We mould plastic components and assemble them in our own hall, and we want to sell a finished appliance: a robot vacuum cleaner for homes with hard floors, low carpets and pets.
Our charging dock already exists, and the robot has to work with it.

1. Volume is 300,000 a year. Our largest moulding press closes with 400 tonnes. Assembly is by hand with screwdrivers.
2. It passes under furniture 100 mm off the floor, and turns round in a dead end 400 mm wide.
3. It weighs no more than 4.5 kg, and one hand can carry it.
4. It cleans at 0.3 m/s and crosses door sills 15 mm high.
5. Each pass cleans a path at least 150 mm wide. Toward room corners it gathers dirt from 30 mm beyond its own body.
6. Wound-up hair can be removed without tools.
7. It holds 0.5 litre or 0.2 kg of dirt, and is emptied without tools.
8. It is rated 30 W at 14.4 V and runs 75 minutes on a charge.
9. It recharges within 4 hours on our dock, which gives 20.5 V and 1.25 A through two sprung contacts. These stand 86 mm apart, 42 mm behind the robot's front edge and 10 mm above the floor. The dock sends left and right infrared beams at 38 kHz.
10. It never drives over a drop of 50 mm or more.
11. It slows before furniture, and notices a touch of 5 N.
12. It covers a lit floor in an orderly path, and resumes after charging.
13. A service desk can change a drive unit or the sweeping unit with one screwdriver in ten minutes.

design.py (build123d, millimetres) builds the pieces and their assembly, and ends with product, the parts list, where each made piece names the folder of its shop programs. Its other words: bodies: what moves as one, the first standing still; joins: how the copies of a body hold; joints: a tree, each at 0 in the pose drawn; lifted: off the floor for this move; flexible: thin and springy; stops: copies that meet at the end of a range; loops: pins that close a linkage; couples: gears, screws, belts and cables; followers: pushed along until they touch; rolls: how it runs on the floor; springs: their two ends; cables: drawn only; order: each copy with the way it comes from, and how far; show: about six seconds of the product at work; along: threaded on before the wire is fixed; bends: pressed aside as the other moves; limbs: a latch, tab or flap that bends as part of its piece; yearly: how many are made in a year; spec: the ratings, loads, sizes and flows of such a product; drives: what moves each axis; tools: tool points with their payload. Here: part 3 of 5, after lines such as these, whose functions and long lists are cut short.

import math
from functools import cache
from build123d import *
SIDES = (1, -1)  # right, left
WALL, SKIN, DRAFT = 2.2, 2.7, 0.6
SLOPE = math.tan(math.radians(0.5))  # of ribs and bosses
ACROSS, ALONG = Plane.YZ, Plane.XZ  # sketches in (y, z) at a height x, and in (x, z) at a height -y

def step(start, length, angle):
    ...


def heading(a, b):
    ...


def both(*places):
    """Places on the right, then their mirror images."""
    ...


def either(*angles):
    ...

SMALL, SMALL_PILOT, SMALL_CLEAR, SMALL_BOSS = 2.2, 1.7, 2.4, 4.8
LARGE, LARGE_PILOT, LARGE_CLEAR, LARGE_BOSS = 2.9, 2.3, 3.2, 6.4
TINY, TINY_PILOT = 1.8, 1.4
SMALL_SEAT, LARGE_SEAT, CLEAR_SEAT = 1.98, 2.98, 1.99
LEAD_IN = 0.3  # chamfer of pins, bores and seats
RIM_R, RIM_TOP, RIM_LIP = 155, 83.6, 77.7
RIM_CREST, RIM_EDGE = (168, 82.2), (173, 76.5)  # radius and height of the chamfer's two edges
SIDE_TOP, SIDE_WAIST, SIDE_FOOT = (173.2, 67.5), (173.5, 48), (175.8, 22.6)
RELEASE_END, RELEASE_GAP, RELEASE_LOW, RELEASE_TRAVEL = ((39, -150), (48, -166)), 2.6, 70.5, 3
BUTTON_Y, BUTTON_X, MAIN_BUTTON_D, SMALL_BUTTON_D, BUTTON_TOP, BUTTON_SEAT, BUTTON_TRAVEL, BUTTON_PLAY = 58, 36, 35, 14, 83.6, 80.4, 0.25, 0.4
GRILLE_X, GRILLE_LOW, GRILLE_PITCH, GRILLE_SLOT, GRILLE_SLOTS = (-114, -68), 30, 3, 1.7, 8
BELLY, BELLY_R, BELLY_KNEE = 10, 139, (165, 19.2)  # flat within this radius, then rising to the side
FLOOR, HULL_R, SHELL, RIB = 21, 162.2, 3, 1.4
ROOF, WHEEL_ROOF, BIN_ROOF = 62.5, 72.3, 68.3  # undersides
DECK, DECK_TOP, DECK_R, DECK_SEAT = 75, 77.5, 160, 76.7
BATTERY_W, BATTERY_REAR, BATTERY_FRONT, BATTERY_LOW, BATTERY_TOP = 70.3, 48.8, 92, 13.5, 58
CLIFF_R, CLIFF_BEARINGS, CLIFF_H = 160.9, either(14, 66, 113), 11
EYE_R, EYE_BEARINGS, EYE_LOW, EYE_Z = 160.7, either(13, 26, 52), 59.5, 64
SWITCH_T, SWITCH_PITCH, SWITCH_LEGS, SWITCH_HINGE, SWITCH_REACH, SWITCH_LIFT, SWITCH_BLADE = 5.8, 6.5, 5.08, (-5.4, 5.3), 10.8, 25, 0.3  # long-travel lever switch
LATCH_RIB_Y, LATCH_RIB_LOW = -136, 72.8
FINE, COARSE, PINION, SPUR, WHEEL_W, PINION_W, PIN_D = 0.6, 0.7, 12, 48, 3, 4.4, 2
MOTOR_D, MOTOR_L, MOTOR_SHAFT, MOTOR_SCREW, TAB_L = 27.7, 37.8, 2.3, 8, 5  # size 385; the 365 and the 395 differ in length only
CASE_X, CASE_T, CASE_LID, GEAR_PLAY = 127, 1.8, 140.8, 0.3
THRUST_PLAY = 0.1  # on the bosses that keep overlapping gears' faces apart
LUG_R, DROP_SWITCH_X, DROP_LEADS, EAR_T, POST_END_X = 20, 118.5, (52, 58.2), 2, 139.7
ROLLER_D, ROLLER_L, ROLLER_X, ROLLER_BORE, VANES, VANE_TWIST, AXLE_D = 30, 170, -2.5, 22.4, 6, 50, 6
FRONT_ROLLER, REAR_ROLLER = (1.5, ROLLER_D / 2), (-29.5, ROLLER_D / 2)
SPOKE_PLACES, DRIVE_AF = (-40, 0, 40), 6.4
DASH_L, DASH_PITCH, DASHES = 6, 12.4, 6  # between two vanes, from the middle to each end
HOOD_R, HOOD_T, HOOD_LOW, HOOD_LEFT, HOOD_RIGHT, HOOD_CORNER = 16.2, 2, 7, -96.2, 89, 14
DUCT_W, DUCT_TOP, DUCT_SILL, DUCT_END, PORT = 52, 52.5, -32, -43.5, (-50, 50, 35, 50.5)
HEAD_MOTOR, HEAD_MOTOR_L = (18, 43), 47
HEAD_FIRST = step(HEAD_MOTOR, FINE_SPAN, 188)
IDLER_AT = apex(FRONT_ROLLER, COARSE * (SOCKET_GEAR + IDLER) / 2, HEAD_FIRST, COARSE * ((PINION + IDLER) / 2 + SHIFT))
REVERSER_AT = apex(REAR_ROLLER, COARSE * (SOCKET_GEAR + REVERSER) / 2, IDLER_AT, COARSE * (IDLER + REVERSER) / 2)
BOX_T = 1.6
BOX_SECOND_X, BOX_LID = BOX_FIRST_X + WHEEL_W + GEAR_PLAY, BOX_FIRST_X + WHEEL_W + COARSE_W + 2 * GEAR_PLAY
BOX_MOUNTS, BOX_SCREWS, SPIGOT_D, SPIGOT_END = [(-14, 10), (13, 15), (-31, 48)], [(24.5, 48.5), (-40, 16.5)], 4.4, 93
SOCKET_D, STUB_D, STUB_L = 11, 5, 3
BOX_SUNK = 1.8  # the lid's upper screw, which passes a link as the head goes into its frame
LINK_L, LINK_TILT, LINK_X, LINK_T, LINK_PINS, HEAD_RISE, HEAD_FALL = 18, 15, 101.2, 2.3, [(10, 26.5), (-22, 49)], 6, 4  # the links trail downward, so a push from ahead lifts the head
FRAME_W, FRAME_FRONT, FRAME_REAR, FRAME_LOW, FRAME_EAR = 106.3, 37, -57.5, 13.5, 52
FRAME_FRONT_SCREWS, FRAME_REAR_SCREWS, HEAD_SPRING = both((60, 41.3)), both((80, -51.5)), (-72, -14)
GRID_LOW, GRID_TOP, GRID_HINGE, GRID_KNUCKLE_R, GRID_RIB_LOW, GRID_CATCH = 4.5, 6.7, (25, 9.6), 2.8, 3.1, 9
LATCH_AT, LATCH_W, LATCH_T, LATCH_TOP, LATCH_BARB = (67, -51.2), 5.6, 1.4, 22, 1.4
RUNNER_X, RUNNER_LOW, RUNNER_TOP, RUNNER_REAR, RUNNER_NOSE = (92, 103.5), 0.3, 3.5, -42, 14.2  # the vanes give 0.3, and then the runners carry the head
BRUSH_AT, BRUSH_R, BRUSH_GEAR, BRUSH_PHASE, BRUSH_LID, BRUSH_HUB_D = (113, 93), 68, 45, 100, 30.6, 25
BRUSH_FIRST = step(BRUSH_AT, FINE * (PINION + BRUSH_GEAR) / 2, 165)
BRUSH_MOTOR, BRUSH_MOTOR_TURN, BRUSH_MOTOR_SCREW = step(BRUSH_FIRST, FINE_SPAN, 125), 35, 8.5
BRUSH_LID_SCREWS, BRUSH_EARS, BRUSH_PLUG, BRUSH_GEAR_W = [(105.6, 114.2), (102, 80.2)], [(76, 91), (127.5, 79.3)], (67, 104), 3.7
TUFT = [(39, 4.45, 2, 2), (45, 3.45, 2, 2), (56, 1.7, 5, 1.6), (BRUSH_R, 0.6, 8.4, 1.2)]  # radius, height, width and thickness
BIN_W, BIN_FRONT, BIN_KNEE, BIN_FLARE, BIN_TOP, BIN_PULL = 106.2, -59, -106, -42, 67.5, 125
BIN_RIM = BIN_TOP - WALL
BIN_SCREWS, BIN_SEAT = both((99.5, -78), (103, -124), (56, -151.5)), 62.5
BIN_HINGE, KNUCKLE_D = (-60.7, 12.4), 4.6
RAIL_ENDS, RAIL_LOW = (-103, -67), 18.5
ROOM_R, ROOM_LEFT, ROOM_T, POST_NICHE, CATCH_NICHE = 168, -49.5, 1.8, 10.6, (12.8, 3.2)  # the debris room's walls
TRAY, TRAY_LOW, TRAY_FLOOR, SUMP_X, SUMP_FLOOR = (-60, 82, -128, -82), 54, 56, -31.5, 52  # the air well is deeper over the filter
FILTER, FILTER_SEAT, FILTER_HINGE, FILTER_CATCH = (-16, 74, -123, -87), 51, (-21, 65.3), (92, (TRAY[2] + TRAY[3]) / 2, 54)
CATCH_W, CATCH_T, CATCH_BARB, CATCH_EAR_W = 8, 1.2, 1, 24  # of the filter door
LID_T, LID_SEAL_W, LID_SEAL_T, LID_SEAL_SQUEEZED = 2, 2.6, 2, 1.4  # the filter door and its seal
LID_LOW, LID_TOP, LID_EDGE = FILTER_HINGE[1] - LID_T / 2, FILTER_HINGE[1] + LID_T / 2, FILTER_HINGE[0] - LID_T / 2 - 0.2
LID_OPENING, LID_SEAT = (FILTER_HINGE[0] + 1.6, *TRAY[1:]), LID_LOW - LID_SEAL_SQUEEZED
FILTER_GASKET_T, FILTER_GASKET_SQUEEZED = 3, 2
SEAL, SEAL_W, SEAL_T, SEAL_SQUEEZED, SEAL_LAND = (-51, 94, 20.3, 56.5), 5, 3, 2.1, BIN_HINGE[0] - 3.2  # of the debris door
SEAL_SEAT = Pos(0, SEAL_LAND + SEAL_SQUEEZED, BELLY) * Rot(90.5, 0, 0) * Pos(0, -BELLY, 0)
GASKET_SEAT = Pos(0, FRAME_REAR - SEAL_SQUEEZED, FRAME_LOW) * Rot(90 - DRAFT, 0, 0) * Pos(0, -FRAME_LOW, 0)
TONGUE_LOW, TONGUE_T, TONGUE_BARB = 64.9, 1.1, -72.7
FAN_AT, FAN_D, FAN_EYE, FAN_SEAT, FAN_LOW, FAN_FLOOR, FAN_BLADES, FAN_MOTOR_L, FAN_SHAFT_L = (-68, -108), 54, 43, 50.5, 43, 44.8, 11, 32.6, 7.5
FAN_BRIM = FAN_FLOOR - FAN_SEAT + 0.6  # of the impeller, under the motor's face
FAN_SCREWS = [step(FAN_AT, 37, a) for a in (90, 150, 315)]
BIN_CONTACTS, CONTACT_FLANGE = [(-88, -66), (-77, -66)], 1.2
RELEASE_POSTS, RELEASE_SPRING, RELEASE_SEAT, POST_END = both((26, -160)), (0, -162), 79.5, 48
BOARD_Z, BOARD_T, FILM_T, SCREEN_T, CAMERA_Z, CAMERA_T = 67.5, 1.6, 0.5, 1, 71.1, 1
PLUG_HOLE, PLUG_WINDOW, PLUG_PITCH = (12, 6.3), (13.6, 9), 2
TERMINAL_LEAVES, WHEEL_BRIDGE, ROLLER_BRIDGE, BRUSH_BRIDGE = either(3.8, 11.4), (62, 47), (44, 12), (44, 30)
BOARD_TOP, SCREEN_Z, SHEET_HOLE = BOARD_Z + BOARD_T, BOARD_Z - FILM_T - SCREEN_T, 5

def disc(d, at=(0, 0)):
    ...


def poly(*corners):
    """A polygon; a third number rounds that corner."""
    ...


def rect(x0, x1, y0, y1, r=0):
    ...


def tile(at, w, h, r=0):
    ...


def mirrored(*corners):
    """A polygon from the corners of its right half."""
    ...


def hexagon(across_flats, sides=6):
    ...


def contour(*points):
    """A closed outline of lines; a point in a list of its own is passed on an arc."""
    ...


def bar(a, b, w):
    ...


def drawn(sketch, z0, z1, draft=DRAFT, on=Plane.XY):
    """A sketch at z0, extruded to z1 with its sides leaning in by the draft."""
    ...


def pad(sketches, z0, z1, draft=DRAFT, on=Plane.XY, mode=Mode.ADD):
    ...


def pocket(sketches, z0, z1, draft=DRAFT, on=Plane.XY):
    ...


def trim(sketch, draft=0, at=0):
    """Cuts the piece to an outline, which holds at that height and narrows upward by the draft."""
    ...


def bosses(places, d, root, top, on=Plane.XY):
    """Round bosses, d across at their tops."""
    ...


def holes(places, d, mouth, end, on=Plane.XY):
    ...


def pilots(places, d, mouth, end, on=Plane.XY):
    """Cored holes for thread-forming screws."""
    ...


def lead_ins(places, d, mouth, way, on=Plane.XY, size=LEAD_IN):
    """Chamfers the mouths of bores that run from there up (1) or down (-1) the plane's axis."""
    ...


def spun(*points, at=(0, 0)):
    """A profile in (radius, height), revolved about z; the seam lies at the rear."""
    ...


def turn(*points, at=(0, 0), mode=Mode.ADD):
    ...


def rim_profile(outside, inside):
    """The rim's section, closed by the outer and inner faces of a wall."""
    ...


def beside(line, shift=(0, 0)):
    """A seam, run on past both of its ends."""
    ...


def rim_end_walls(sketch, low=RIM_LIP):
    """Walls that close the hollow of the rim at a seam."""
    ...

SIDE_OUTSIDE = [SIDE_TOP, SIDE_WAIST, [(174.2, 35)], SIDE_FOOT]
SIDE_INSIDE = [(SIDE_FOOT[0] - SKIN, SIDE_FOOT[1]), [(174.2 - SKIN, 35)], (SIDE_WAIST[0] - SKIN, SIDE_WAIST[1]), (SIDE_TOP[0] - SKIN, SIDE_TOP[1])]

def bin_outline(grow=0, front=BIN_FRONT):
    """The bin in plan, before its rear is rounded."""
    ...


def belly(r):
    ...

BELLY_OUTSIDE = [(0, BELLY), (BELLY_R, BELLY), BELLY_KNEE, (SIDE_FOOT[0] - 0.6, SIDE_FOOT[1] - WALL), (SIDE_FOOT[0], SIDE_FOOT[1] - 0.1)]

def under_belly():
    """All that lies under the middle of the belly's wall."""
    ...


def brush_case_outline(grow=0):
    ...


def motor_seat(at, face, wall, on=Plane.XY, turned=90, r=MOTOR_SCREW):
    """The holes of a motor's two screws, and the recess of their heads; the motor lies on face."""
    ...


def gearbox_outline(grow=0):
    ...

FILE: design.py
@cache
def make_roller_gearbox():
    floor, rollers = HOOD_RIGHT + BOX_T, [FRONT_ROLLER, REAR_ROLLER]
    with BuildPart() as case:
        pad(gearbox_outline(BOX_T), HOOD_RIGHT, BOX_LID, -0.5, ACROSS)
        pocket(gearbox_outline(0.1), BOX_LID, floor, 0.5, ACROSS)
        bosses(BOX_MOUNTS, SPIGOT_D + 2.4, floor - 0.1, BOX_LID, ACROSS)
        bosses(BOX_SCREWS, SMALL_BOSS - 0.2, floor - 0.1, BOX_LID, ACROSS)
        pad([disc(4.1, IDLER_AT), disc(4.4, REVERSER_AT)], floor, BOX_SECOND_X - 0.05, 0, ACROSS)
        # the socket gears' bearings, whose ends hold the gears in when a roller is pulled
        bosses(rollers, SOCKET_D + 3, floor - 0.1, BOX_SECOND_X - 0.15, ACROSS)
        holes(rollers, SOCKET_D + 0.2, HOOD_RIGHT, BOX_SECOND_X, ACROSS)
        lead_ins(rollers, SOCKET_D + 0.2, BOX_SECOND_X - 0.15, -1, ACROSS)
        holes([HEAD_MOTOR], 10.1, HOOD_RIGHT, floor, ACROSS)
        motor_seat(HEAD_MOTOR, HOOD_RIGHT, BOX_T, ACROSS)
        holes([HEAD_FIRST, IDLER_AT, REVERSER_AT], SMALL_SEAT, HOOD_RIGHT, BOX_LID, ACROSS)
        lead_ins([HEAD_FIRST], SMALL_SEAT, floor, -1, ACROSS)
        lead_ins([IDLER_AT, REVERSER_AT], SMALL_SEAT, BOX_SECOND_X - 0.05, -1, ACROSS)
        pocket([disc(SPIGOT_D + 0.25, at) for at in BOX_MOUNTS], HOOD_RIGHT, SPIGOT_END, 0.5, ACROSS)
        lead_ins(BOX_MOUNTS, SPIGOT_D + 0.25, HOOD_RIGHT, 1, ACROSS)
        holes(BOX_MOUNTS, SMALL_CLEAR, SPIGOT_END, BOX_LID, ACROSS)
        pocket(disc(7.2, BOX_SCREWS[0]), BOX_LID, BOX_LID - BOX_SUNK, 0, ACROSS)
        pilots(BOX_SCREWS[:1], SMALL_PILOT + 0.05, BOX_LID - BOX_SUNK, BOX_LID - BOX_SUNK - 5.8, ACROSS)
        pilots(BOX_SCREWS[1:], SMALL_PILOT + 0.05, BOX_LID, BOX_LID - 7, ACROSS)
    return case.part


@cache
def make_roller_gearbox_lid():
    face, cup, rollers, pins = BOX_LID + BOX_T, BOX_LID + STUB_L, [FRONT_ROLLER, REAR_ROLLER], [HEAD_FIRST, IDLER_AT, REVERSER_AT]
    with BuildPart() as lid:
        pad([gearbox_outline(BOX_T + 0.1), *[disc(SMALL_BOSS, at) for at in BOX_SCREWS]], BOX_LID, face, 0, ACROSS)
        pad([disc(6, at) for at in LINK_PINS], BOX_SECOND_X + 0.7, face, 0, ACROSS)
        holes(LINK_PINS, LARGE_SEAT, HOOD_RIGHT, LINK_X, ACROSS)
        lead_ins(LINK_PINS, LARGE_SEAT, face, -1, ACROSS)
        # closed cups hold the grease round the socket gears' stubs
        bosses(rollers, STUB_D + 2.6, face - 0.1, cup + 1.2, ACROSS)
        holes(rollers, STUB_D + 0.2, BOX_LID, cup, ACROSS)
        lead_ins(rollers, STUB_D + 0.2, BOX_LID, 1, ACROSS)
        thrust = BOX_LID - GEAR_PLAY + THRUST_PLAY
        pad(disc(4.8, HEAD_FIRST), face, thrust, 0, ACROSS)
        holes(pins, PIN_D + 0.05, thrust, LINK_X, ACROSS)
        lead_ins(pins[:1], PIN_D + 0.05, thrust, 1, ACROSS)
        lead_ins(pins[1:], PIN_D + 0.05, BOX_LID, 1, ACROSS)
        pad(disc(7, BOX_SCREWS[0]), face, BOX_LID - BOX_SUNK, DRAFT, ACROSS)
        pocket(disc(4.6, BOX_SCREWS[0]), face, face - BOX_SUNK, 0, ACROSS)
        holes(BOX_MOUNTS + BOX_SCREWS, SMALL_CLEAR, BOX_LID - BOX_SUNK, LINK_X, ACROSS)
    return lid.part


ROLLER_KEY_L = 8


def roller_keys(play=0):
    """Four keys on each hub drive the soft tube."""
    return [Rot(0, 0, 90 * k) * tile((ROLLER_BORE / 2, 0), 1.6 + play, 2 + play) for k in range(4)]


def roller_keyways(s):
    return drawn(Sketch(roller_keys(0.2)), s * ROLLER_L / 2, s * (ROLLER_L / 2 - ROLLER_KEY_L - 0.3), 0.5)


@cache
def make_roller_tube():
    """Its vanes form chevrons, with a row of dashes between each two; z = 0 is the middle."""
    r = ROLLER_D / 2
    section = disc(ROLLER_D - 4) + [Rot(0, 0, 360 * k / VANES) * poly((r - 2.5, -1.1), (r - 0.01, -0.5), (r - 0.01, 0.5), (r - 2.5, 1.1)) for k in range(VANES)]
    with BuildPart() as tube:
        add(Solid.extrude_linear_with_rotation(section.face(), (0, 0, 0), (0, 0, ROLLER_L / 2), VANE_TWIST))
        twist = VANE_TWIST / (ROLLER_L / 2)
        dash = Pos(r - 2, 0, 0) * Rot(-math.degrees(math.atan((r - 2) * math.radians(twist))), 0, 0) * drawn(tile((0, 0), 1.3, DASH_L), -0.4, 0.5, 15, ACROSS)
        add([Location((0, 0, z), z * twist + 360 * (k + 0.5) / VANES) * dash for k in range(VANES) for z in (DASH_PITCH * (n + 1) for n in range(DASHES))])
        mirror(about=Plane.XY)
        holes([(0, 0)], ROLLER_BORE, -ROLLER_L, ROLLER_L)
        add([keyway for s in SIDES for keyway in roller_keyways(s).solids()], mode=Mode.SUBTRACT)
    return tube.part


def roller_hub():
    """A cup that plugs the tube's end, which lies at z = 0."""
    r = ROLLER_BORE / 2 + 0.3
    turn((0, 0), (r, 0), (r, -9), (r - 0.6, -10), (r - 1.7, -10), (r - 1.8, -1.8), (AXLE_D / 2 + 1.8, -1.8), (AXLE_D / 2 + 1.65, -8), (0, -8))
    pad(roller_keys(), 0, -ROLLER_KEY_L, 0.5)
    holes([(0, 0)], AXLE_D - 0.08, -8, 0)
    lead_ins([(0, 0)], AXLE_D - 0.08, -8, 1)


def drive_hub(sides):
    neck = HOOD_RIGHT - 2.1 - ROLLER_X - ROLLER_L / 2
    with BuildPart() as hub:
        roller_hub()
        pad(disc(10), 0, neck, 0.5)
        pad(hexagon(DRIVE_AF, sides), neck, neck + 4.3, 0.5)
        pocket(disc(3.2), -0.1, neck + 2.6, 1)
    return hub.part


@cache
def make_hex_hub():
    return drive_hub(6)


@cache
def make_square_hub():
    return drive_hub(4)


@cache
def make_idle_hub():
    with BuildPart() as hub:
        roller_hub()
    return hub.part


@cache
def make_roller_spokes():
    r = ROLLER_BORE / 2 + 0.1
    spoke = contour((4, -0.5), [(7.4, 1.4)], step((0, 0), r - 0.6, 38), step((0, 0), r - 0.6, 47), [(6.8, 2.5)], (3.9, 0.8))
    with BuildPart() as spokes:
        pad([disc(AXLE_D + 3), disc(2 * r) - disc(2 * r - 2.4), *[Rot(0, 0, 72 * k) * spoke for k in range(5)]], -4, 4, 0)
        holes([(0, 0)], AXLE_D - 0.1, -4, 4)
        for s in SIDES:
            lead_ins([(0, 0)], AXLE_D - 0.1, 4 * s, -s, size=0.5)
    return spokes.part

AXLE_L, AXLE_CHAMFER = ROLLER_L + 6, 0.4


@cache
def make_roller_axle():
    """It is knurled under both hubs."""
    with BuildPart() as axle:
        pad(disc(AXLE_D), 0, AXLE_L, 0)
        chamfer(axle.edges().filter_by(GeomType.CIRCLE), AXLE_CHAMFER)
    return axle.part


def end_cap_outline(grow=0, at=(0, 0)):
    (y, z), r, reach = at, 5 + grow, FRONT_ROLLER[1] - HOOD_LOW + 0.2 + grow
    return poly((y - r, z - reach), (y + r, z - reach), (y + r, z + reach + 2, 1), (y - r, z + reach + 2, 1))


CAP_X = ROLLER_X - ROLLER_L / 2 - 0.3


@cache
def make_end_cap():
    """The roller's idle bearing; z = 0 faces the roller."""
    with BuildPart() as cap:
        pad(disc(16), 0, -1.4, 0)
        pad(end_cap_outline(), -1, HOOD_LEFT - CAP_X, 0.5)
        pocket(disc(AXLE_D + 0.25), 0, -6.3, 0.5)
        lead_ins([(0, 0)], AXLE_D + 0.25, 0, -1)
        pocket([rect(-3.4, 3.4, -6.8, -4.6), rect(-3.4, 3.4, 4.6, 8.6)], HOOD_LEFT - CAP_X, -1.8, 0.5)
    return cap.part


GRID_RIGHT, GRID_LEFT, GRID_REAR = HOOD_RIGHT - 0.4, HOOD_LEFT - 2.1, FRAME_REAR + 0.5
GRID_KNUCKLES = [(HOOD_RIGHT - WALL - 0.3, -1), (HOOD_LEFT + WALL + 0.3, 1)]  # outer face, and the way inward
GRID_LUGS = [*[(x, x + way * 4.5) for x, way in GRID_KNUCKLES], (ROLLER_X - 1.5, ROLLER_X + 1.5)]


def on_ramp(z):
    """The place at a height on the guard's front ramp, which passes under its hinge at 45 degrees."""
    return GRID_HINGE[0] + z - GRID_HINGE[1] + GRID_KNUCKLE_R * math.sqrt(2), z


@cache
def make_roller_guard():
    (y, z), r, (inner, outer), (latch_x, latch_y) = GRID_HINGE, GRID_KNUCKLE_R, RUNNER_X, LATCH_AT
    nip, wall = (FRONT_ROLLER[0] + REAR_ROLLER[0]) / 2, REAR_ROLLER[0] - 13.6
    with BuildPart() as guard:
        pad(poly((GRID_REAR, GRID_LOW), on_ramp(GRID_LOW), on_ramp(GRID_TOP), (GRID_REAR, GRID_TOP)), GRID_LEFT, GRID_RIGHT, 0, ACROSS)
        pocket(rect(CAP_X - 0.4, ROLLER_X + ROLLER_L / 2 + 0.6, REAR_ROLLER[0] - 12.6, FRONT_ROLLER[0] + 12.6, 1.5), 0, 10, 0)
        # teeth on the front bar, a skid along the rear one, and the tabs that keep cords from the rollers' ends
        pad([tile((ROLLER_X + 21.5 * k, y - 6.5), 7, 7) for k in range(-3, 4)], GRID_LOW + 0.1, GRID_RIB_LOW, 15)
        pad(rect(-59, 59, GRID_REAR + 1.5, wall), GRID_LOW + 0.1, GRID_RIB_LOW, 15)
        pad([rect(s * 78.5, s * x, nip - 3.7, nip + 3.7, 2) for s, x in zip(SIDES, (GRID_RIGHT - 1, inner + 1))], GRID_RIB_LOW, GRID_LOW + 0.8, 0)
        # ribs that shelter the latches' tabs
        pad([rib for s in SIDES for rib in (rect(s * 57, s * 87, wall - 3.4, wall), rect(s * 84, s * 87, GRID_REAR + 1.5, wall - 1))], GRID_LOW + 0.1, GRID_RIB_LOW, 30)
        # a ribbed runner at each end, whose nose lifts the head over sills
        runner = poly((RUNNER_REAR, RUNNER_LOW), on_ramp(RUNNER_LOW), on_ramp(GRID_TOP), (y - 2, GRID_TOP), (y - 2 + RUNNER_TOP - GRID_TOP, RUNNER_TOP), (RUNNER_REAR - 0.5, RUNNER_TOP), (RUNNER_REAR - 2, GRID_LOW + 0.5), (RUNNER_REAR + RUNNER_LOW - GRID_LOW - 0.5, GRID_LOW + 0.5))
        nose = poly(on_ramp(GRID_LOW), on_ramp(RUNNER_NOSE), (on_ramp(RUNNER_NOSE)[0] - 1.2, RUNNER_NOSE + 1.2), (y - 1.5, z + r + 0.6), (y - 10, RUNNER_TOP - 0.5), (y - 5, RUNNER_TOP - 0.5))
        for s in SIDES:
            add(drawn(runner, s * 80, s * outer, 0, ACROSS) & drawn(rect(s * inner, s * 110, -60, 40), GRID_TOP, 0))
            add(drawn(nose, s * 80, s * outer, 0, ACROSS) & drawn(rect(s * (LINK_X + 0.1), s * 110, -60, 40), RUNNER_TOP - 1, 20, 0.5))
            pocket([poly((s * (inner + 2), at), (s * (inner + 2), at + 2), (s * (outer - 2), at + 9.5), (s * (outer - 2), at + 7.5)) for at in range(-36, 1, 4)], RUNNER_LOW, RUNNER_LOW + 1, 0)
        # a step joins the right runner under the gearbox; the left one carries the rib that holds the rollers' end caps in
        pad(rect(GRID_RIGHT - WALL, inner + 1, RUNNER_REAR + 1, y - 7), RUNNER_TOP - 1.8, RUNNER_TOP, 0)
        pad(rect(GRID_RIGHT - WALL, GRID_RIGHT, RUNNER_REAR + 1, y - 7), RUNNER_TOP, GRID_LOW, 0)
        pad(rect(-inner - 1.8, -inner - 0.05, RUNNER_REAR - 2, y - 3), RUNNER_TOP - 0.1, GRID_LOW, 0)
        pocket(rect(GRID_LEFT - 1, -inner - 1.8, RUNNER_REAR - 2, y - 3), GRID_TOP, GRID_LOW, 0)
        pad(rect(GRID_LEFT, HOOD_LEFT - 0.3, REAR_ROLLER[0] - 6, FRONT_ROLLER[0] + 6), RUNNER_TOP, 12.5, 1)
        # the knuckles, and a rib of their shape in the middle
        knuckle = contour((y - r, GRID_TOP - 0.5), on_ramp(GRID_TOP - 0.5), step((y, z), r, -45), [(y, z + r)], (y - r + 0.03, z + 0.4))
        for sides in GRID_LUGS:
            add(drawn(knuckle, *sides, 0, ACROSS) & drawn(rect(*sides, y - r, y + 6), GRID_LOW, z + 4, 0.8))
        for x, way in GRID_KNUCKLES:
            holes([GRID_HINGE], PIN_D + 0.15, x + way * 6, x - way * 30, ACROSS)
        # for each latch the slot of its foot and the room for a finger; holes for the driver
        pocket([opening for s in SIDES for opening in (tile((s * (latch_x - 5.6), latch_y), 2, LATCH_W), rect(s * (latch_x - 3.4), s * FRAME_REAR_SCREWS[0][0], latch_y - 3.3, latch_y + 3.3))], 0, 10, 0)
        holes(FRAME_REAR_SCREWS, 6.8, 0, 10)
    return guard.part


@cache
def make_guard_latch():
    """A U-spring across the robot, with x = 0 in its free leg. The foot is welded into the guard; the tab lies behind the guard's ribs and lets go toward the middle."""
    t, barb, fixed = LATCH_T / 2, GRID_CATCH + 0.1, -5.6
    foot = [(fixed - 1.5, GRID_TOP), (fixed - 1, GRID_TOP), (fixed - 1, GRID_LOW), (fixed + 1, GRID_LOW), (fixed + 1, GRID_TOP), (fixed + t, GRID_TOP + 1.2)]
    free = [(-t, GRID_RIB_LOW + 0.3), (t + 1, GRID_RIB_LOW + 0.3), (t + 1, GRID_LOW + 0.5), (t, GRID_TOP - 0.5), (t, barb), (t + LATCH_BARB, barb), (t + LATCH_BARB, barb + 0.5), (t, barb + 4)]
    section = poly(*foot, (fixed + t, LATCH_TOP - LATCH_T, 2), (-t, LATCH_TOP - LATCH_T, 2), *free, (t, LATCH_TOP, 3.4), (fixed - t, LATCH_TOP, 3.4), (fixed - t, GRID_TOP + 1.8), (fixed - 1.5, GRID_TOP + 0.8))
    with BuildPart() as latch:
        for side in either(LATCH_W / 2):
            pad(section, 0, side, 0.5)
    return latch.part


# Side brush


BRUSH_HUB_LOW, BRUSH_HUB_TOP, BRUSH_GEAR_Z = 4, 10.6, FLOOR + BOX_T + GEAR_PLAY + BRUSH_GEAR_W


@cache
def make_brush_case():
    floor = FLOOR + BOX_T
    with BuildPart() as case:
        pad(brush_case_outline(1.6), FLOOR, BRUSH_LID, 1)
        pocket(brush_case_outline(), BRUSH_LID, floor, 1)
        bosses(BRUSH_LID_SCREWS, SMALL_BOSS - 0.4, floor - 0.1, BRUSH_LID)
        pad([bar(at, step(at, 5, heading(at, BRUSH_FIRST)), 5.6) for at in BRUSH_EARS], FLOOR - EAR_T, FLOOR, 0)
        # a shelf holds the module's plug; its leads go up beside the motor
        pad(tile((BRUSH_PLUG[0] + 4.2, BRUSH_PLUG[1]), 19, 16, 2), FLOOR - WALL, FLOOR, 0)
        pocket(tile(BRUSH_PLUG, *PLUG_HOLE[::-1]), FLOOR - WALL, FLOOR, 0)
        # the bearing, within a ring that shows in the bottom plate
        pad(disc(28.2, BRUSH_AT) - disc(24.8, BRUSH_AT), FLOOR, BRUSH_HUB_TOP + 1.4, 1)
        bosses([BRUSH_AT], 11.4, FLOOR, BRUSH_HUB_TOP + 0.3)
        pocket(disc(8.2, BRUSH_AT), floor, BRUSH_HUB_TOP)
        pad(disc(5, BRUSH_FIRST), FLOOR, FLOOR - 2, 0)
        holes([BRUSH_FIRST], SMALL_SEAT, FLOOR - 2, floor)
        lead_ins([BRUSH_FIRST], SMALL_SEAT, floor, -1)
        lead_ins([BRUSH_AT], 8.2, floor, -1)
        holes(BRUSH_EARS, SMALL_CLEAR, FLOOR - EAR_T, FLOOR)
        pilots(BRUSH_LID_SCREWS, SMALL_PILOT, BRUSH_LID, BRUSH_LID - 6.5)
    return case.part


@cache
def make_brush_lid():
    top = BRUSH_LID + CASE_T
    with BuildPart() as lid:
        pad(brush_case_outline(1.45), BRUSH_LID, top, 0)
        holes([BRUSH_MOTOR], 7.8, BRUSH_LID, top)
        motor_seat(BRUSH_MOTOR, top, -CASE_T, turned=BRUSH_MOTOR_TURN, r=BRUSH_MOTOR_SCREW)
        holes([BRUSH_FIRST], PIN_D + 0.05, BRUSH_LID, top)
        lead_ins([BRUSH_FIRST], PIN_D + 0.05, BRUSH_LID, 1)
        holes(BRUSH_LID_SCREWS, SMALL_CLEAR, BRUSH_LID, top)
    return lid.part


ARM_ROOT, ARM_W = 7, 4


@cache
def make_brush_hub():
    r, web_z = BRUSH_HUB_D / 2, BRUSH_HUB_TOP - 3
    with BuildPart() as hub:
        turn((1.6, web_z - 1.4), (3.1, web_z - 1.4), (3.2, BRUSH_HUB_LOW), (6, BRUSH_HUB_LOW), [(10.4, 5.8)], (r, BRUSH_HUB_TOP - 1), (r, BRUSH_HUB_TOP), (1.6, BRUSH_HUB_TOP))
        pocket(disc(19.6) - disc(11), BRUSH_HUB_TOP, ARM_ROOT, 0)
        pocket([Rot(0, 0, 120 * k) * rect(8, 14, -ARM_W / 2, ARM_W / 2) for k in range(3)], BRUSH_HUB_TOP, ARM_ROOT, 0)
        pocket(hexagon(6.12), BRUSH_HUB_TOP, web_z)
    return hub.part


@cache
def make_brush_tuft():
    """A bundle of nylon filaments, which fans out and lies on the floor."""
    with BuildPart() as tuft:
        add(Solid.make_loft([Wire.make_ellipse(w / 2, t / 2, Plane((r, 0, z), x_dir=(0, 1, 0), z_dir=(1, 0, 0))) for r, z, w, t in TUFT], ruled=True))
    return tuft.part


def tufts():
    return [Rot(0, 0, 120 * k) * make_brush_tuft() for k in range(3)]


@cache
def make_brush_arms():
    """Three arms that slope to the floor, each moulded over the root of its tuft."""
    side = poly((8, ARM_ROOT), (13.5, ARM_ROOT), (44, 1.7), (44, 5.5), (14, ARM_ROOT + 2.8), (8, ARM_ROOT + 2.8))
    arm = drawn(side, -ARM_W / 2, ARM_W / 2, 0, ALONG)
    with BuildPart() as arms:
        pad(disc(19.6) - disc(10.8), ARM_ROOT, ARM_ROOT + 2.8, 0)
        add([Rot(0, 0, 120 * k) * arm for k in range(3)])
        add(tufts(), mode=Mode.SUBTRACT)
    return arms.part


# Bin


def tray_outline(grow=0):
    """The well in the bin's top that leads the air from the filter to the fan."""
    x0, x1, y0, y1 = TRAY
    return rect(x0, x1 + grow, y0 - grow, y1 + grow, 3 + grow) + disc(62.4 + 2 * grow, FAN_AT)


def filter_outline(grow=0):
    x0, x1, y0, y1 = FILTER
    return rect(x0 - grow, x1 + grow, y0 - grow, y1 + grow, 2)


def sump_outline(grow=0):
    """The deeper part of the well, round the filter."""
    return rect(SUMP_X - grow, TRAY[1] + grow, TRAY[2] - grow, TRAY[3] + grow, 3 + grow)


def lid_outline(grow=0, left=LID_EDGE):
    """The filter door, which covers its seal."""
    w = LID_SEAL_W + grow
    return poly((left, TRAY[2] - w), (TRAY[1] + w, TRAY[2] - w, 3 + grow), (TRAY[1] + w, TRAY[3] + w, 3 + grow), (left, TRAY[3] + w))


def hinge_ears(grow=0):
    """Beside the air well, round the filter door's two pins."""
    return [rect(FILTER_HINGE[0] - 9 - grow, FILTER_HINGE[0] + 4 + grow, y - way * 2, y + way * (9 + grow)) for y, way in ((TRAY[2], -1), (TRAY[3], 1))]


def catch_ear(grow=0):
    """Where the middle of the filter door's free end reaches out with its catch."""
    x, y, _ = FILTER_CATCH
    return rect(TRAY[1] + 1, x + grow, y - CATCH_EAR_W / 2 - grow, y + CATCH_EAR_W / 2 + grow)


def catch_niche(grow=0):
    """Shuts the filter door's catch off from the debris room, against the right wall."""
    (x, y, _), (wide, inboard) = FILTER_CATCH, CATCH_NICHE
    return rect(x - inboard - grow, 200, y - wide / 2 - grow, y + wide / 2 + grow, 1 + grow)


def room_outline(grow=0):
    """The back of the debris room. The release's posts stand outside it, in niches."""
    niches = [bar(at, (at[0], -200), POST_NICHE + 2 * (ROOM_T - grow)) for at in RELEASE_POSTS]
    return disc(2 * (ROOM_R + grow)) - niches


@cache
def make_bin_tub():
    inner, (left, right, sill, _) = BIN_W - WALL, SEAL
    fan_side = ROOM_LEFT - ROOM_T
    partition = poly((-55, SEAL_LAND - 1), (-55, -66.5), (fan_side, -69.5), (fan_side, -200), (ROOM_LEFT, -200), (ROOM_LEFT, -68.6), (-53.2, -65.6), (-53.2, SEAL_LAND - 1))
    rear = (room_outline(ROOM_T) - room_outline()) & rect(fan_side, 200, -200, BIN_KNEE)
    with BuildPart() as tub:
        # walls: both sides, the back of the debris room, and the partition beside the fan
        add((drawn(bin_outline(front=BIN_FRONT + 1), BIN_RIM, 0, 0.5) - drawn(bin_outline(-1.9, 0), BIN_RIM, 0, 0.8)) & drawn(disc(2 * (SIDE_TOP[0] - SKIN) - 0.4) & rect(-150, 150, -135, BIN_FRONT), 0, BIN_RIM, 0))
        pad((partition & room_outline(ROOM_T)) + (rear & bin_outline(-1.5)), BIN_RIM, BELLY, -0.5)
        pad((catch_niche(ROOM_T) - catch_niche()) & bin_outline(-1.5), BIN_RIM, BELLY, -0.5)
        bosses(BIN_SCREWS, SMALL_BOSS, BELLY, BIN_SEAT)
        pad([tile((s * (inner - 1.6), BIN_SCREWS[0][1]), 4.6, 2.4) for s in SIDES], BIN_SEAT, BELLY, -0.5)
        # ribs tie the bosses that stand near the debris room's walls to them
        ties = [bar(at, step((0, 0), ROOM_R + 0.2, heading((0, 0), at)), 2.4) for at in BIN_SCREWS[1:3]] + [bar(BIN_SCREWS[-1], (fan_side + 0.2, BIN_SCREWS[-1][1]), 2.4)]
        pad(ties, BIN_SEAT, BELLY, -0.5)
        # the lands of the door's seal, at its sides and along its sill
        land = (SEAL_LAND - 1.8, SEAL_LAND - (BIN_RIM - BELLY) * SLOPE)
        pad([rect(left - SEAL_W - 0.5, left + 0.3, *land), rect(right - 0.3, inner + 0.7, *land)], BIN_RIM, BELLY + 1.5, -0.5)
        pad(rect(left - 1, right + 1, SEAL_LAND - 1.7, SEAL_LAND - 0.1), sill + 0.5, BELLY + 1.5, -0.5)
        add(under_belly(), mode=Mode.SUBTRACT)
        floor = spun(*BELLY_OUTSIDE, (172, SIDE_FOOT[1] - 0.1), (BELLY_KNEE[0], BELLY_KNEE[1] + WALL), (BELLY_R - 0.4, BELLY + WALL), (0, BELLY + WALL))
        add(floor & drawn(bin_outline(front=SEAL_LAND), BIN_RIM, 0, 0.5))
        pad([rect(s * (inner + 1), s * (BIN_W + 3.2), *RAIL_ENDS, 1) for s in SIDES], RAIL_LOW, RAIL_LOW + WALL, 0)
        # the walls close up to the air well, the fan's housing and the catch's ear
        pocket(tray_outline(3), BIN_RIM + 1, TRAY_LOW - 0.1, 0)
        pocket(volute(1.8), FAN_LOW - 0.1, BIN_RIM + 1, -0.5)
        pocket(catch_ear(2.2), BIN_RIM + 1, LID_LOW - 1.9, 0)
        pilots(BIN_SCREWS, SMALL_PILOT, BIN_SEAT, BIN_SEAT - 7)
        # lugs for the door's pins
        pad([rect(s * (inner - 4), s * (inner + 0.5), BIN_HINGE[0] - 4.5, BIN_FRONT + 1) for s in SIDES], BELLY, BIN_HINGE[1] + 2.6, 0)
        holes([BIN_HINGE], CLEAR_SEAT, -120, 120, ACROSS)
        # beneath: a notch at each side, a dimple, the skid and the three finger ribs
        pocket([*[bar((s * 101, -81), (s * 110, -81), 7) for s in SIDES], disc(3, (0, -113))], 0, BELLY + 0.8, 0)
        pad(rect(-90, 90, -88, -81, 2), BELLY + 0.1, BELLY - 1.8, 40)
        for r in (152, 157, 162):
            add(spun((r - 0.9, belly(r) + 0.5), (r - 0.5, belly(r) - 0.9), (r + 0.5, belly(r) - 0.6), (r + 0.9, belly(r) + 1)) & drawn(rect(-32, 32, -200, 0), 0, 30, 0))
    return tub.part


def grille_slots():
    return [rect(*GRILLE_X, z, z + GRILLE_SLOT) for z in (GRILLE_LOW + k * GRILLE_PITCH for k in range(GRILLE_SLOTS))]


@cache
def make_bin_top():
    (x, _), (left, right, _, head), (catch_x, catch_y, catch_z) = FILTER_HINGE, SEAL, FILTER_CATCH
    with BuildPart() as top:
        turn((0, BIN_TOP), *SIDE_OUTSIDE, *SIDE_INSIDE[:-1], (SIDE_TOP[0] - SKIN, BIN_RIM), (0, BIN_RIM))
        trim(bin_outline(), DRAFT, BIN_TOP)
        pocket(grille_slots(), 120, 180, 0, ALONG)
        # the air well, with the filter's opening and the fan's inlet
        pad(tray_outline(2.8), BIN_RIM + 0.1, TRAY_LOW)
        pad(sump_outline(2), TRAY_FLOOR, SUMP_FLOOR - 2)
        pad(filter_outline(5.4), SUMP_FLOOR, FILTER_SEAT - FILTER_GASKET_SQUEEZED - 1.8)
        pad(lid_outline(2, LID_EDGE - 1.8), BIN_RIM + 0.1, LID_SEAT - 1.8)
        pad([*hinge_ears(1.5), catch_ear(1.9)], BIN_RIM + 0.1, LID_LOW - 1.8, 0)
        pad(tile((catch_x + 1.2, catch_y), 3.6, CATCH_W + 3.6), BIN_RIM + 0.1, catch_z, 0.5)
        # the upper land of the debris door's seal, and the trough of its catch
        pad(rect(left + 0.6, right - 0.6, SEAL_LAND - 2.1, SEAL_LAND - 0.37), BIN_RIM + 0.1, head - 0.5, 0.5)
        pad(rect(-8, 8, TRAY[3] + 3.5, SEAL_LAND - 1), BIN_RIM + 0.1, TONGUE_LOW - 3.4)
        pad([disc(8, at) for at in BIN_SCREWS], BIN_RIM + 0.1, BIN_SEAT)
        pad([disc(9.5, at) for at in RELEASE_POSTS], BIN_RIM + 0.1, POST_END)
        bosses(FAN_SCREWS, SMALL_BOSS, BIN_RIM + 0.1, FAN_FLOOR)
        pad([bar(at, step(at, 3, heading(at, FAN_AT)), 4) for at in FAN_SCREWS], BIN_RIM + 0.1, TRAY_LOW + 0.2)  # ribs tie them to the air well
        pocket(tray_outline(), BIN_TOP, TRAY_FLOOR)
        pocket(sump_outline(-0.2), TRAY_FLOOR + 0.1, SUMP_FLOOR)
        pocket(filter_outline(3.4), SUMP_FLOOR + 0.1, FILTER_SEAT - FILTER_GASKET_SQUEEZED, 0)
        # seats of the fan's cover, and of the filter door with its seal, pins and catch
        pocket(tray_outline(1.4), BIN_TOP, BIN_TOP - 2, 0)
        pocket(hinge_ears(), BIN_TOP, LID_TOP + 0.1, 0)
        pocket(lid_outline(0.3), BIN_TOP, LID_SEAT)
        pocket([catch_ear(0.3), rect(x - LID_T / 2 - 0.1, x + LID_T / 2 + 0.1, TRAY[2] - 7.5, TRAY[3] + 7.5)], BIN_TOP, LID_LOW, 0)
        # the catch's slot, whose outer side leans with the barb's swing
        slot = poly((catch_x - 2.6, BIN_TOP), (catch_x - 2.6, catch_z), (catch_x + 0.2, catch_z), (catch_x + 1.4, BIN_TOP))
        add(drawn(slot, 0, 200, 0, ALONG) & drawn(tile((catch_x, catch_y), 8, CATCH_W + 1.2), BIN_TOP, catch_z), mode=Mode.SUBTRACT)
        ridge = poly((SEAL_LAND + 1, BIN_TOP + 1), (SEAL_LAND + 1, TONGUE_LOW - 1.6), (TONGUE_BARB + 4.5, TONGUE_LOW - 1.6), (TONGUE_BARB + 1.2, TONGUE_LOW - 0.1), (TONGUE_BARB + 0.05, TONGUE_LOW - 0.1), (TONGUE_BARB + 0.05, TONGUE_LOW - 1.6), (TRAY[3] + 4.9, TONGUE_LOW - 1.6), (TRAY[3] + 4.9, BIN_TOP + 1))
        add(drawn(ridge, -7, 7, 0, ACROSS) & drawn(rect(-6.3, 6.3, -90, -50), BIN_TOP, 60), mode=Mode.SUBTRACT)
        pocket(rect(-8.4, 8.4, SEAL_LAND, BIN_FRONT + 1), BIN_TOP, BIN_RIM, 0)
        pocket([filter_outline(), disc(FAN_EYE, FAN_AT)], SUMP_FLOOR - 6, BIN_TOP, 0)
        holes(BIN_SCREWS, 4.8, BIN_TOP, BIN_SEAT + 2)
        holes(BIN_SCREWS, SMALL_CLEAR, BIN_TOP, BIN_SEAT)
        pocket([disc(6.05, at) for at in RELEASE_POSTS], BIN_TOP, POST_END)
        pilots(FAN_SCREWS, SMALL_PILOT, FAN_FLOOR, FAN_FLOOR + 7)
        bosses([RELEASE_SPRING], 4, BIN_TOP - 0.1, BIN_TOP + 2.5)
        # slots for the contacts' legs, and the ramp that lifts the robot's spring contacts
        pocket([tile((cx + s * 3.3, cy), 1, 4.4) for cx, cy in BIN_CONTACTS for s in SIDES], BIN_TOP, BIN_RIM, 0)
        pocket(poly((BIN_FRONT + 1, BIN_TOP - 1.5), (BIN_FRONT + 1, BIN_TOP), (BIN_FRONT - 3.5, BIN_TOP)), BIN_CONTACTS[0][0] - 3, BIN_CONTACTS[1][0] + 3, 0, ACROSS)
    return top.part


@cache
def make_release_button():
    seam, inside = beside(RELEASE_END), beside(RELEASE_END, (-2.3, 0))
    tongue = poly((-155.5, RELEASE_LOW), (LATCH_RIB_Y + 5, RELEASE_LOW), (LATCH_RIB_Y + 5, RELEASE_LOW + 1.8), (LATCH_RIB_Y + 0.8, LATCH_RIB_LOW + 1.8), (LATCH_RIB_Y + 0.05, LATCH_RIB_LOW + 1.8), (LATCH_RIB_Y + 0.05, LATCH_RIB_LOW - 0.3), (-155.5, LATCH_RIB_LOW - 0.3))
    with BuildPart() as release:
        turn((RIM_R - 0.05, RELEASE_LOW), *rim_profile([(SIDE_TOP[0], RELEASE_LOW)], [(SIDE_TOP[0] - 2, RELEASE_LOW), (171, RIM_EDGE[1] - 1)])[1:-1], (RIM_R + 1.8, RELEASE_LOW))
        for s in SIDES:
            rim_end_walls(poly(*[(s * x, y) for x, y in (*beside(RELEASE_END, (1, 0)), *inside[::-1])]), RELEASE_LOW)
        trim(mirrored(*seam), DRAFT, RIM_LIP)
        # guide posts, spring seat and latch tongue
        bosses(RELEASE_POSTS, 5.4, 81.2, POST_END)
        pilots(RELEASE_POSTS, LARGE_PILOT, POST_END, POST_END + 9)
        pad(disc(7.5, RELEASE_SPRING), RELEASE_SEAT, 81.6, 0)
        bosses([RELEASE_SPRING], 4, RELEASE_SEAT, RELEASE_SEAT - 2.5)
        add(drawn(tongue, -8, 8, 0, ACROSS) & drawn(rect(-7, 7, -160, -120), RELEASE_LOW, RIM_LIP))
    return release.part


# Frames of soft foam: opening, width and free thickness; each is squeezed by about 30%
INLET_GASKET, DOOR_SEAL, FILTER_GASKET, LID_SEAL = (PORT, 6, SEAL_T), (SEAL, SEAL_W, SEAL_T), (FILTER, 3, FILTER_GASKET_T), (LID_OPENING, LID_SEAL_W, LID_SEAL_T)


def widened(opening, width):
    x0, x1, y0, y1 = opening
    return rect(x0 - width, x1 + width, y0 - width, y1 + width, 3)


def border(opening, width):
    return widened(opening, width) - rect(*opening, 2)


@cache
def make_debris_door():
    (y, z), half = BIN_HINGE, BIN_W - WALL - 0.5
    low, high, tip = TONGUE_LOW, TONGUE_LOW + TONGUE_T, TONGUE_BARB - 2.6
    tongue = poly((y, low - 0.06), (TONGUE_BARB, low + 0.05), (TONGUE_BARB, low - 0.8), (TONGUE_BARB - 0.6, low - 0.8), (tip, high - 0.7), (tip, high - 0.07), (y, high + 0.06))
    with BuildPart() as door:
        pad(mirrored((half - 4, z), (half - 4, z + 5), (half, z + 5), (half, BIN_RIM - 0.2)), -BIN_FRONT, -BIN_FRONT + WALL, 0, ALONG)
        pad(rect(-8, 8, BIN_RIM - 1, high + 1), -BIN_FRONT, -BIN_FRONT + WALL, 0, ALONG)
        pad(disc(KNUCKLE_D, BIN_HINGE), -half + 4, half - 4, 0, ACROSS)
        # the seats of its seal and of the inlet's gasket
        pad(border(SEAL, SEAL_W), 0, -1.6, 0, Plane(SEAL_SEAT))
        pocket(widened(PORT, INLET_GASKET[1] + 0.3), 0, -SEAL_T, 0, Plane(GASKET_SEAT))
        # the two heels that stop it when open
        for x in either(61):
            pad(poly((y, z), (y, z - KNUCKLE_D / 2), (y + 1.2, z - KNUCKLE_D / 2 - 0.1), (y + 1.2, z - 4.8), (y + 2.7, z - 4.8), (y + 2.7, z + 1)), x - 6, x + 6, 0, ACROSS)
        pocket([rect(*PORT, 2), rect(-6, 6, low - 1.7, low - 0.06)], 50, 70, 0, ALONG)
        pad(tongue, -5, 5, 0, ACROSS)  # a fingernail lifts it
        for s in SIDES:
            holes([BIN_HINGE], PIN_D + 0.15, s * half, s * (half - 9.5), ACROSS)
    return door.part


def foam_frame(opening, width, thickness):
    with BuildPart() as frame:
        pad(border(opening, width), 0, thickness, 0)
    return frame.part


@cache
def make_inlet_gasket():
    return foam_frame(*INLET_GASKET)


@cache
def make_door_seal():
    return foam_frame(*DOOR_SEAL)


@cache
def make_filter_gasket():
    return foam_frame(*FILTER_GASKET)


@cache
def make_filter_door_seal():
    return foam_frame(*LID_SEAL)


@cache
def make_filter_door():
    """It turns on two pins beside the air well, and carries its seal."""
    x0, x1, y0, y1 = FILTER
    with BuildPart() as door:
        pad([lid_outline(left=FILTER_HINGE[0]), catch_ear()], LID_LOW, LID_TOP, 0)
        pad(disc(LID_T, FILTER_HINGE), -TRAY[2] + 7.2, -TRAY[3] - 7.2, 0, ALONG)
        # the catch lets go at a fingernail's pull
        x, y, z = FILTER_CATCH
        catch = poly((x - CATCH_T, LID_TOP - 1), (x - CATCH_T + 0.15, z - 2.6), (x - 0.3, z - 2.6), (x + CATCH_BARB, z - 0.8), (x + CATCH_BARB, z - 0.55), (x, z), (x, LID_TOP - 1))
        pad(catch, -y - CATCH_W / 2, -y + CATCH_W / 2, 0, ALONG)
        # ribs that stiffen it and hold the filter down; a third joins them beside the catch
        pad(rect(x0 + 4, x1 + 6, y0 - 2.3, y1 + 2.3) - rect(x0, x1 + 4.4, y0 - 0.7, y1 + 0.7), LID_TOP - 1, FILTER_SEAT + 2)
        pocket(tile((x1, y), 2.5, 14, 1), LID_TOP, LID_TOP - 0.9, 0)  # for a fingernail
    return door.part


@cache
def make_fan_cover():
    """Its ears shut the filter door's pins in, and its lip is the seat of the door's seal across the air well."""
    with BuildPart() as cover:
        pad(tray_outline(1.25) & rect(-120, LID_EDGE, -160, 0), BIN_TOP - 2, BIN_TOP, 0)
        pad([ear - lid_outline(0.3) for ear in hinge_ears(-0.15)], LID_TOP + 0.1, BIN_TOP, 0)
        lip = poly((LID_EDGE - 1.6, BIN_TOP), (LID_EDGE - 1.5, LID_SEAT - 1.4), (LID_OPENING[0], LID_SEAT - 1.4), (LID_OPENING[0], LID_SEAT), (LID_EDGE + 0.08, LID_SEAT), (LID_EDGE, BIN_TOP))
        pad(lip, -TRAY[2] - 0.2, -TRAY[3] + 0.2, 0, ALONG)
    return cover.part


def volute(grow=0):
    """A spiral that widens from the tongue to the outlet, which faces the grille."""
    r, mouth = FAN_D / 2 + 1.2 + grow, 240
    at = lambda part: step(FAN_AT, r + 4 * part, mouth - 10 - 270 * part)
    start, end = at(grow / 120), at(1)
    return contour(start, [at(1 / 6)], at(1 / 3), [at(1 / 2)], at(2 / 3), [at(5 / 6)], end, step(end, 30 - grow, mouth - 18), step(start, 9 - 1.5 * grow, mouth - 18))


@cache
def make_fan_housing():
    """The volute lies round the motor's nose, which stands in a cup."""
    r, top = MOTOR_D / 2 + 0.15, FAN_SEAT + CASE_T
    with BuildPart() as housing:
        pad(volute(1.7), FAN_LOW, TRAY_LOW, 1)
        pad([bar(FAN_AT, at, 6) for at in FAN_SCREWS], FAN_LOW, FAN_FLOOR, 0)
        pocket(volute(), TRAY_LOW, FAN_FLOOR, 1)
        turn((0, FAN_FLOOR), (r + 1.8, FAN_FLOOR), (r + 1.7, top - 1.3), (r + 0.4, top), (0, top), at=FAN_AT)
        turn((0, FAN_LOW), (r + 0.6, FAN_LOW), (r + 0.1, FAN_LOW + 0.5), (r, FAN_SEAT), (0, FAN_SEAT), at=FAN_AT, mode=Mode.SUBTRACT)
        holes([FAN_AT], 10.1, FAN_SEAT, top)
        motor_seat(FAN_AT, FAN_SEAT, CASE_T, turned=0)
        holes(FAN_SCREWS, SMALL_CLEAR, FAN_LOW, FAN_FLOOR)
    return housing.part


@cache
def make_impeller():
    """A bell over the motor's cup, with the blades on its brim; z = 0 is the motor's face. The shaft's end stops the press."""
    r, low, top = FAN_D / 2, FAN_BRIM, TRAY_LOW - FAN_SEAT - 0.6
    blade = contour((17.4, -0.6), [(21.5, 2.4)], (24.3, 11.3), (23, 11.3), [(20.5, 3.4)], (17.3, 0.9))
    outside = [(r, low), (r, low + 1.4), (17.9, low + 1.4), (17.8, 1.2), (15.4, 3.8), (11.6, 5.4), (3.2, 5.4), (2.6, FAN_SHAFT_L + 1.4), (0, FAN_SHAFT_L + 1.4)]
    with BuildPart() as impeller:
        pad([Rot(0, 0, 360 * k / FAN_BLADES) * blade for k in range(FAN_BLADES)], low + 1, top)
        turn((0, 2.4), (3, 2.4), (3.2, 4), (11.2, 4), (14.6, 2.6), (16.4, 0.7), (16.5, low), *outside)
        holes([(0, 0)], MOTOR_SHAFT - 0.02, 0, FAN_SHAFT_L)
        lead_ins([(0, 0)], MOTOR_SHAFT - 0.02, 2.4, 1)
    return impeller.part


def clip_section(width, high, t):
    """A strip bent to a U that stands on z = 0, with an inside radius of one thickness."""
    return poly((-width / 2, high), (-width / 2, 0, 2 * t), (width / 2, 0, 2 * t), (width / 2, high), (width / 2 - t, high), (width / 2 - t, t, t), (t - width / 2, t, t), (t - width / 2, high))


CONTACT_W, CONTACT_L, CONTACT_H, CONTACT_T = 5.9, 4, 6, 0.3


@cache
def make_bin_contact():
    with BuildPart() as contact:
        pad(clip_section(CONTACT_W, CONTACT_H, CONTACT_T), -CONTACT_L / 2, CONTACT_L / 2, 0, ALONG)
    return contact.part

# Bought parts


@cache
def tapping_screw(d, length):
    head, high = {TINY: (3.4, 1.5), SMALL: (4.2, 1.8), LARGE: (5.5, 2.4)}[d]
    with BuildPart() as screw:
        turn((0, -length), (d / 10, -length), (d / 2, 0.8 * d - length), (d / 2, 0), (head / 2, 0), (head / 2, 0.58 * high), (head / 3, high), (0, high))
        pocket(tile((0, 0), 0.55 * head, 0.6) + tile((0, 0), 0.6, 0.55 * head), high, high / 2, 0)
    return screw.part


@cache
def flanged_screw(d, length, flange):
    """A thread-forming screw with a washer head."""
    with BuildPart() as screw:
        turn((0, -length), (d / 10, -length), (d / 2, 0.8 * d - length), (d / 2, 0), (flange / 2, 0), (flange / 2, 0.7), (0.95 * d, 0.7), (0.95 * d, 1.5), (0.6 * d, 2.3), (0, 2.3))
        pocket(tile((0, 0), d, 0.6) + tile((0, 0), 0.6, d), 2.3, 1.1, 0)
    return screw.part


@cache
def motor_screw():
    with BuildPart() as screw:
        turn((0, -4), (0.95, -4), (1.25, -3.7), (1.25, 0), (2.5, 0), (2.5, 0.95), (1.45, 2.1), (0, 2.1))
        pocket(tile((0, 0), 2.6, 0.6) + tile((0, 0), 0.6, 2.6), 2.1, 1, 0)
    return screw.part


@cache
def dowel(d, length):
    """A steel pin; its knurl is drawn plain"""
    with BuildPart() as pin:
        turn((0, 0), (d / 2 - LEAD_IN, 0), (d / 2, LEAD_IN), (d / 2, length - LEAD_IN), (d / 2 - LEAD_IN, length), (0, length))
    return pin.part


@cache
def sleeve(bore, d, length):
    """A bush, a magnet disc, or the room that a coil spring takes."""
    with BuildPart() as ring:
        pad(disc(d) - disc(bore), 0, length, 0)
    return ring.part


@cache
def make_grip_ring():
    """Open, and loose in the stem's groove: it closes to pass the socket and springs out above it."""
    with BuildPart() as ring:
        Torus(2.65, 0.25)
        pocket(poly((0, 0), (4, -2.8), (4, 2.8)), -1, 1, 0)
    return ring.part


@cache
def can_motor(length, d=MOTOR_D, boss=10, shaft=MOTOR_SHAFT, screws=MOTOR_SCREW):
    """A brushed motor: its face lies on z = 0 and its shaft points to +z."""
    with BuildPart() as motor:
        turn((0, 1.7), (boss / 2, 1.7), (boss / 2, 0), (d / 2 - 0.8, 0), (d / 2, -0.8), (d / 2, 5.5 - length), (d / 2 - 0.5, 5.5 - length), (d / 2 - 0.5, -length), (boss / 2, -length), (boss / 2, -length - TAB_L / 2), (0, -length - TAB_L / 2))
        pad([tile((x, 0), 0.4, d / 10) for x in either(d / 3)], -length, -length - TAB_L, 0)
        holes([(0, 0)], shaft + 0.04, 3, -length - TAB_L)
        holes(both((screws, 0)), 2.5, 0, -3)
    return motor.part


@cache
def motor_shaft(d, front, rear):
    with BuildPart() as shaft:
        turn((0, -rear), (d / 2, -rear), (d / 2, front - LEAD_IN), (d / 2 - LEAD_IN, front), (0, front))
    return shaft.part


@cache
def make_encoder_board():
    """Two Hall sensors on a disc that is soldered to the motor's terminals."""
    with BuildPart() as board:
        pad(disc(25) - disc(10.6), 0, -1, 0)
        pad([Rot(0, 0, a) * tile((8.6, 0), 1.6, 4) for a in (45, 135)], -1, -4.6, 0)
        pocket([tile((x, 0), 0.45, MOTOR_D / 10 + 0.05) for x in either(MOTOR_D / 3)], 0, -1, 0)
    return board.part


@cache
def make_switch_case():
    with BuildPart() as case:
        pad(rect(-6.4, 6.4, -1.5, 5), 0, SWITCH_T, 0)
        pad([rect(x - 0.25, x + 0.25, -4, -1.5) for x in (0, *either(SWITCH_LEGS))], 2.3, 3.5, 0)
        holes(both((SWITCH_PITCH / 2, 0)), 2, 0, SWITCH_T)
        pocket([rect(-2.85, -0.15, 2.2, 5), disc(1.3, SWITCH_HINGE)], SWITCH_T / 2 - 1.7, SWITCH_T / 2 + 1.7, 0)
    return case.part


@cache
def make_switch_lever():
    """With the plunger that follows it; the origin is on its hinge."""
    with BuildPart() as lever:
        pad([disc(1.2), Rot(0, 0, SWITCH_LIFT) * rect(0, SWITCH_REACH, -SWITCH_BLADE / 2, SWITCH_BLADE / 2)], -1.6, 1.6, 0)
        pad(disc(1.6, (3.9, 0)), 0.6, -1.6, 0, ALONG)
    return lever.part


@cache
def make_module_connector():
    """The plug of a drawer connector. Two wings latch it loosely in a wall, whose top is z = 0, so that its keyed nose finds the socket."""
    wing = [(4.4, -6), (5.6, -6), (6.45, -WALL - 0.05), (5.9, -WALL - 0.05), (5.9, -0.5), (5.3, -0.5), (5.1, -4.8), (4.4, -4.8)]
    with BuildPart() as plug:
        pad(tile((0, 0), 9, 6), -6, 0, 0)
        pad(tile((0, 0), 7, 8), 0, 0.8, 0)
        pad(plug_nose(), 0, 3.6, 0)
        pad(plug_nose(), 3.6, 4.2, 35)
        pad([poly(*[(s * x, z) for x, z in wing]) for s in SIDES], -2, 2, 0, ALONG)
    return plug.part


def plug_nose(play=0):
    x, y = 4.4 + play, 2.2 + play
    return poly((-x, -y), (x, -y), (x, y - 1.2), (x - 1.2, y), (-x, y))


def socket_body():
    pad(tile((0, 0), 12, 7.4), 1, BOARD_Z - ROOF, 0)
    pocket(plug_nose(0.05), 1, 4.3, 0)
    pocket(plug_nose(0.75), 1, 1.8, 45)


@cache
def make_module_socket():
    """Soldered under the main board; z = 0 is its plug's."""
    with BuildPart() as socket:
        socket_body()
    return socket.part


@cache
def make_brush_socket():
    """The same with leads, a flange and two wings, for the chassis' floor."""
    wing = [(5.9, 7), (7, 7), (7.95, SHELL + 0.05), (7.4, SHELL + 0.05), (7.4, 1.5), (6.8, 1.5), (6.6, 5.8), (5.9, 5.8)]
    with BuildPart() as socket:
        socket_body()
        pad(tile((0, 0), 12, 7.4), BOARD_Z - ROOF, 7, 0)
        pad([rect(-4, 4, s * 3.6, s * 4.7) for s in SIDES], 1, 1.6, 0)
        pad([poly(*[(s * x, z) for x, z in wing]) for s in SIDES], -2, 2, 0, ALONG)
    return socket.part


@cache
def make_camera_socket():
    with BuildPart() as socket:
        pad(tile((0, 0), 9, 4.6), 0, 1.4, 0)
        pocket(tile((0, 0), 7, 2.6), 1.4, 0.5, 0)
    return socket.part


@cache
def make_camera_plug():
    """Under the camera board, 2 mm over the main board, which is z = 0."""
    with BuildPart() as plug:
        pad(tile((0, 0), 8, 3.6), 1.5, CAMERA_Z - BOARD_TOP, 0)
        pad(tile((0, 0), 6.9, 2.5), 0.6, 1.5, 0)
    return plug.part


@cache
def make_key_body():
    with BuildPart() as body:
        pad(tile((0, 0), 6, 6), 0, 3.5, 0)
        pad([tile((x, y), 1.5, 0.7) for x in either(3.75) for y in either(2.25)], 0, 0.3, 0)
        holes([(0, 0)], 3.6, 3.5, 2.5 - BUTTON_TRAVEL)
    return body.part


@cache
def make_key_button():
    with BuildPart() as key:
        pad(disc(3.5), 2.5, 5, 0)
    return key.part


@cache
def make_battery():
    """Four cells with their protection board in a case with two pull tabs."""
    with BuildPart() as pack:
        pad(rect(1 - BATTERY_W, BATTERY_W - 1, BATTERY_REAR + 0.9, BATTERY_FRONT - 0.9, 5), BATTERY_LOW + 0.5, BATTERY_TOP, 0)
        pad([rect(s * 35, s * 66, 62, 78) for s in SIDES] + [rect(-20, 20, 56, 84)], BATTERY_LOW, BATTERY_LOW + 0.5, 0)
    return pack.part


@cache
def make_battery_terminal():
    """Four leaf contacts in a block under the main board, as the battery presses them in by 2 mm; z = 0 is the board."""
    reach = BATTERY_TOP - BOARD_Z
    with BuildPart() as block:
        pad(tile((0, 0), 30, 10), 0, reach + 3, 0)
        for x in TERMINAL_LEAVES:
            pad(poly((-4.5, reach + 3.1), (0, reach), (1.5, reach), (4, reach + 3.1), (3.4, reach + 3.1), (1.3, reach + 0.4), (0.1, reach + 0.4), (-3.8, reach + 3.1)), x - 2, x + 2, 0, ACROSS)
    return block.part


@cache
def make_spring_contact():
    """As the bin presses its tip in by 0.8 mm."""
    with BuildPart() as pin:
        turn((0, 0), (0.5, 0), (0.9, 0.4), (0.9, 0.7), (2, 0.7), (2, CONTACT_FLANGE), (1.5, CONTACT_FLANGE), (1.5, 4.6), (0.5, 4.6), (0.5, 6), (0, 6))
    return pin.part


@cache
def make_cliff_sensor():
    """An infrared emitter and receiver, whose beams cross on the floor; the chassis shuts it into its housing."""
    with BuildPart() as sensor:
        pad(tile((0, 0), 10.2, 4.6), 1.5, CLIFF_H - 1.2, 0)
        pad([disc(3, at) for at in both((2.4, 0))], 0, 1.5, 0)
    return sensor.part


@cache
def make_proximity_sensor():
    """An infrared pair in a holder whose cheeks straddle the chassis wall; it looks along +y."""
    with BuildPart() as sensor:
        pad(mirrored((6.5, -3.4), (6.5, -1.3), (5, -1.3), (5, 1.2), (6.5, 1.2), (6.5, 2.2)), 0, DECK - EYE_LOW - 0.1, 0)
        pad([disc(3, (x, EYE_Z - EYE_LOW)) for x in either(2.4)], -2, -2.8, 0, ALONG)
    return sensor.part
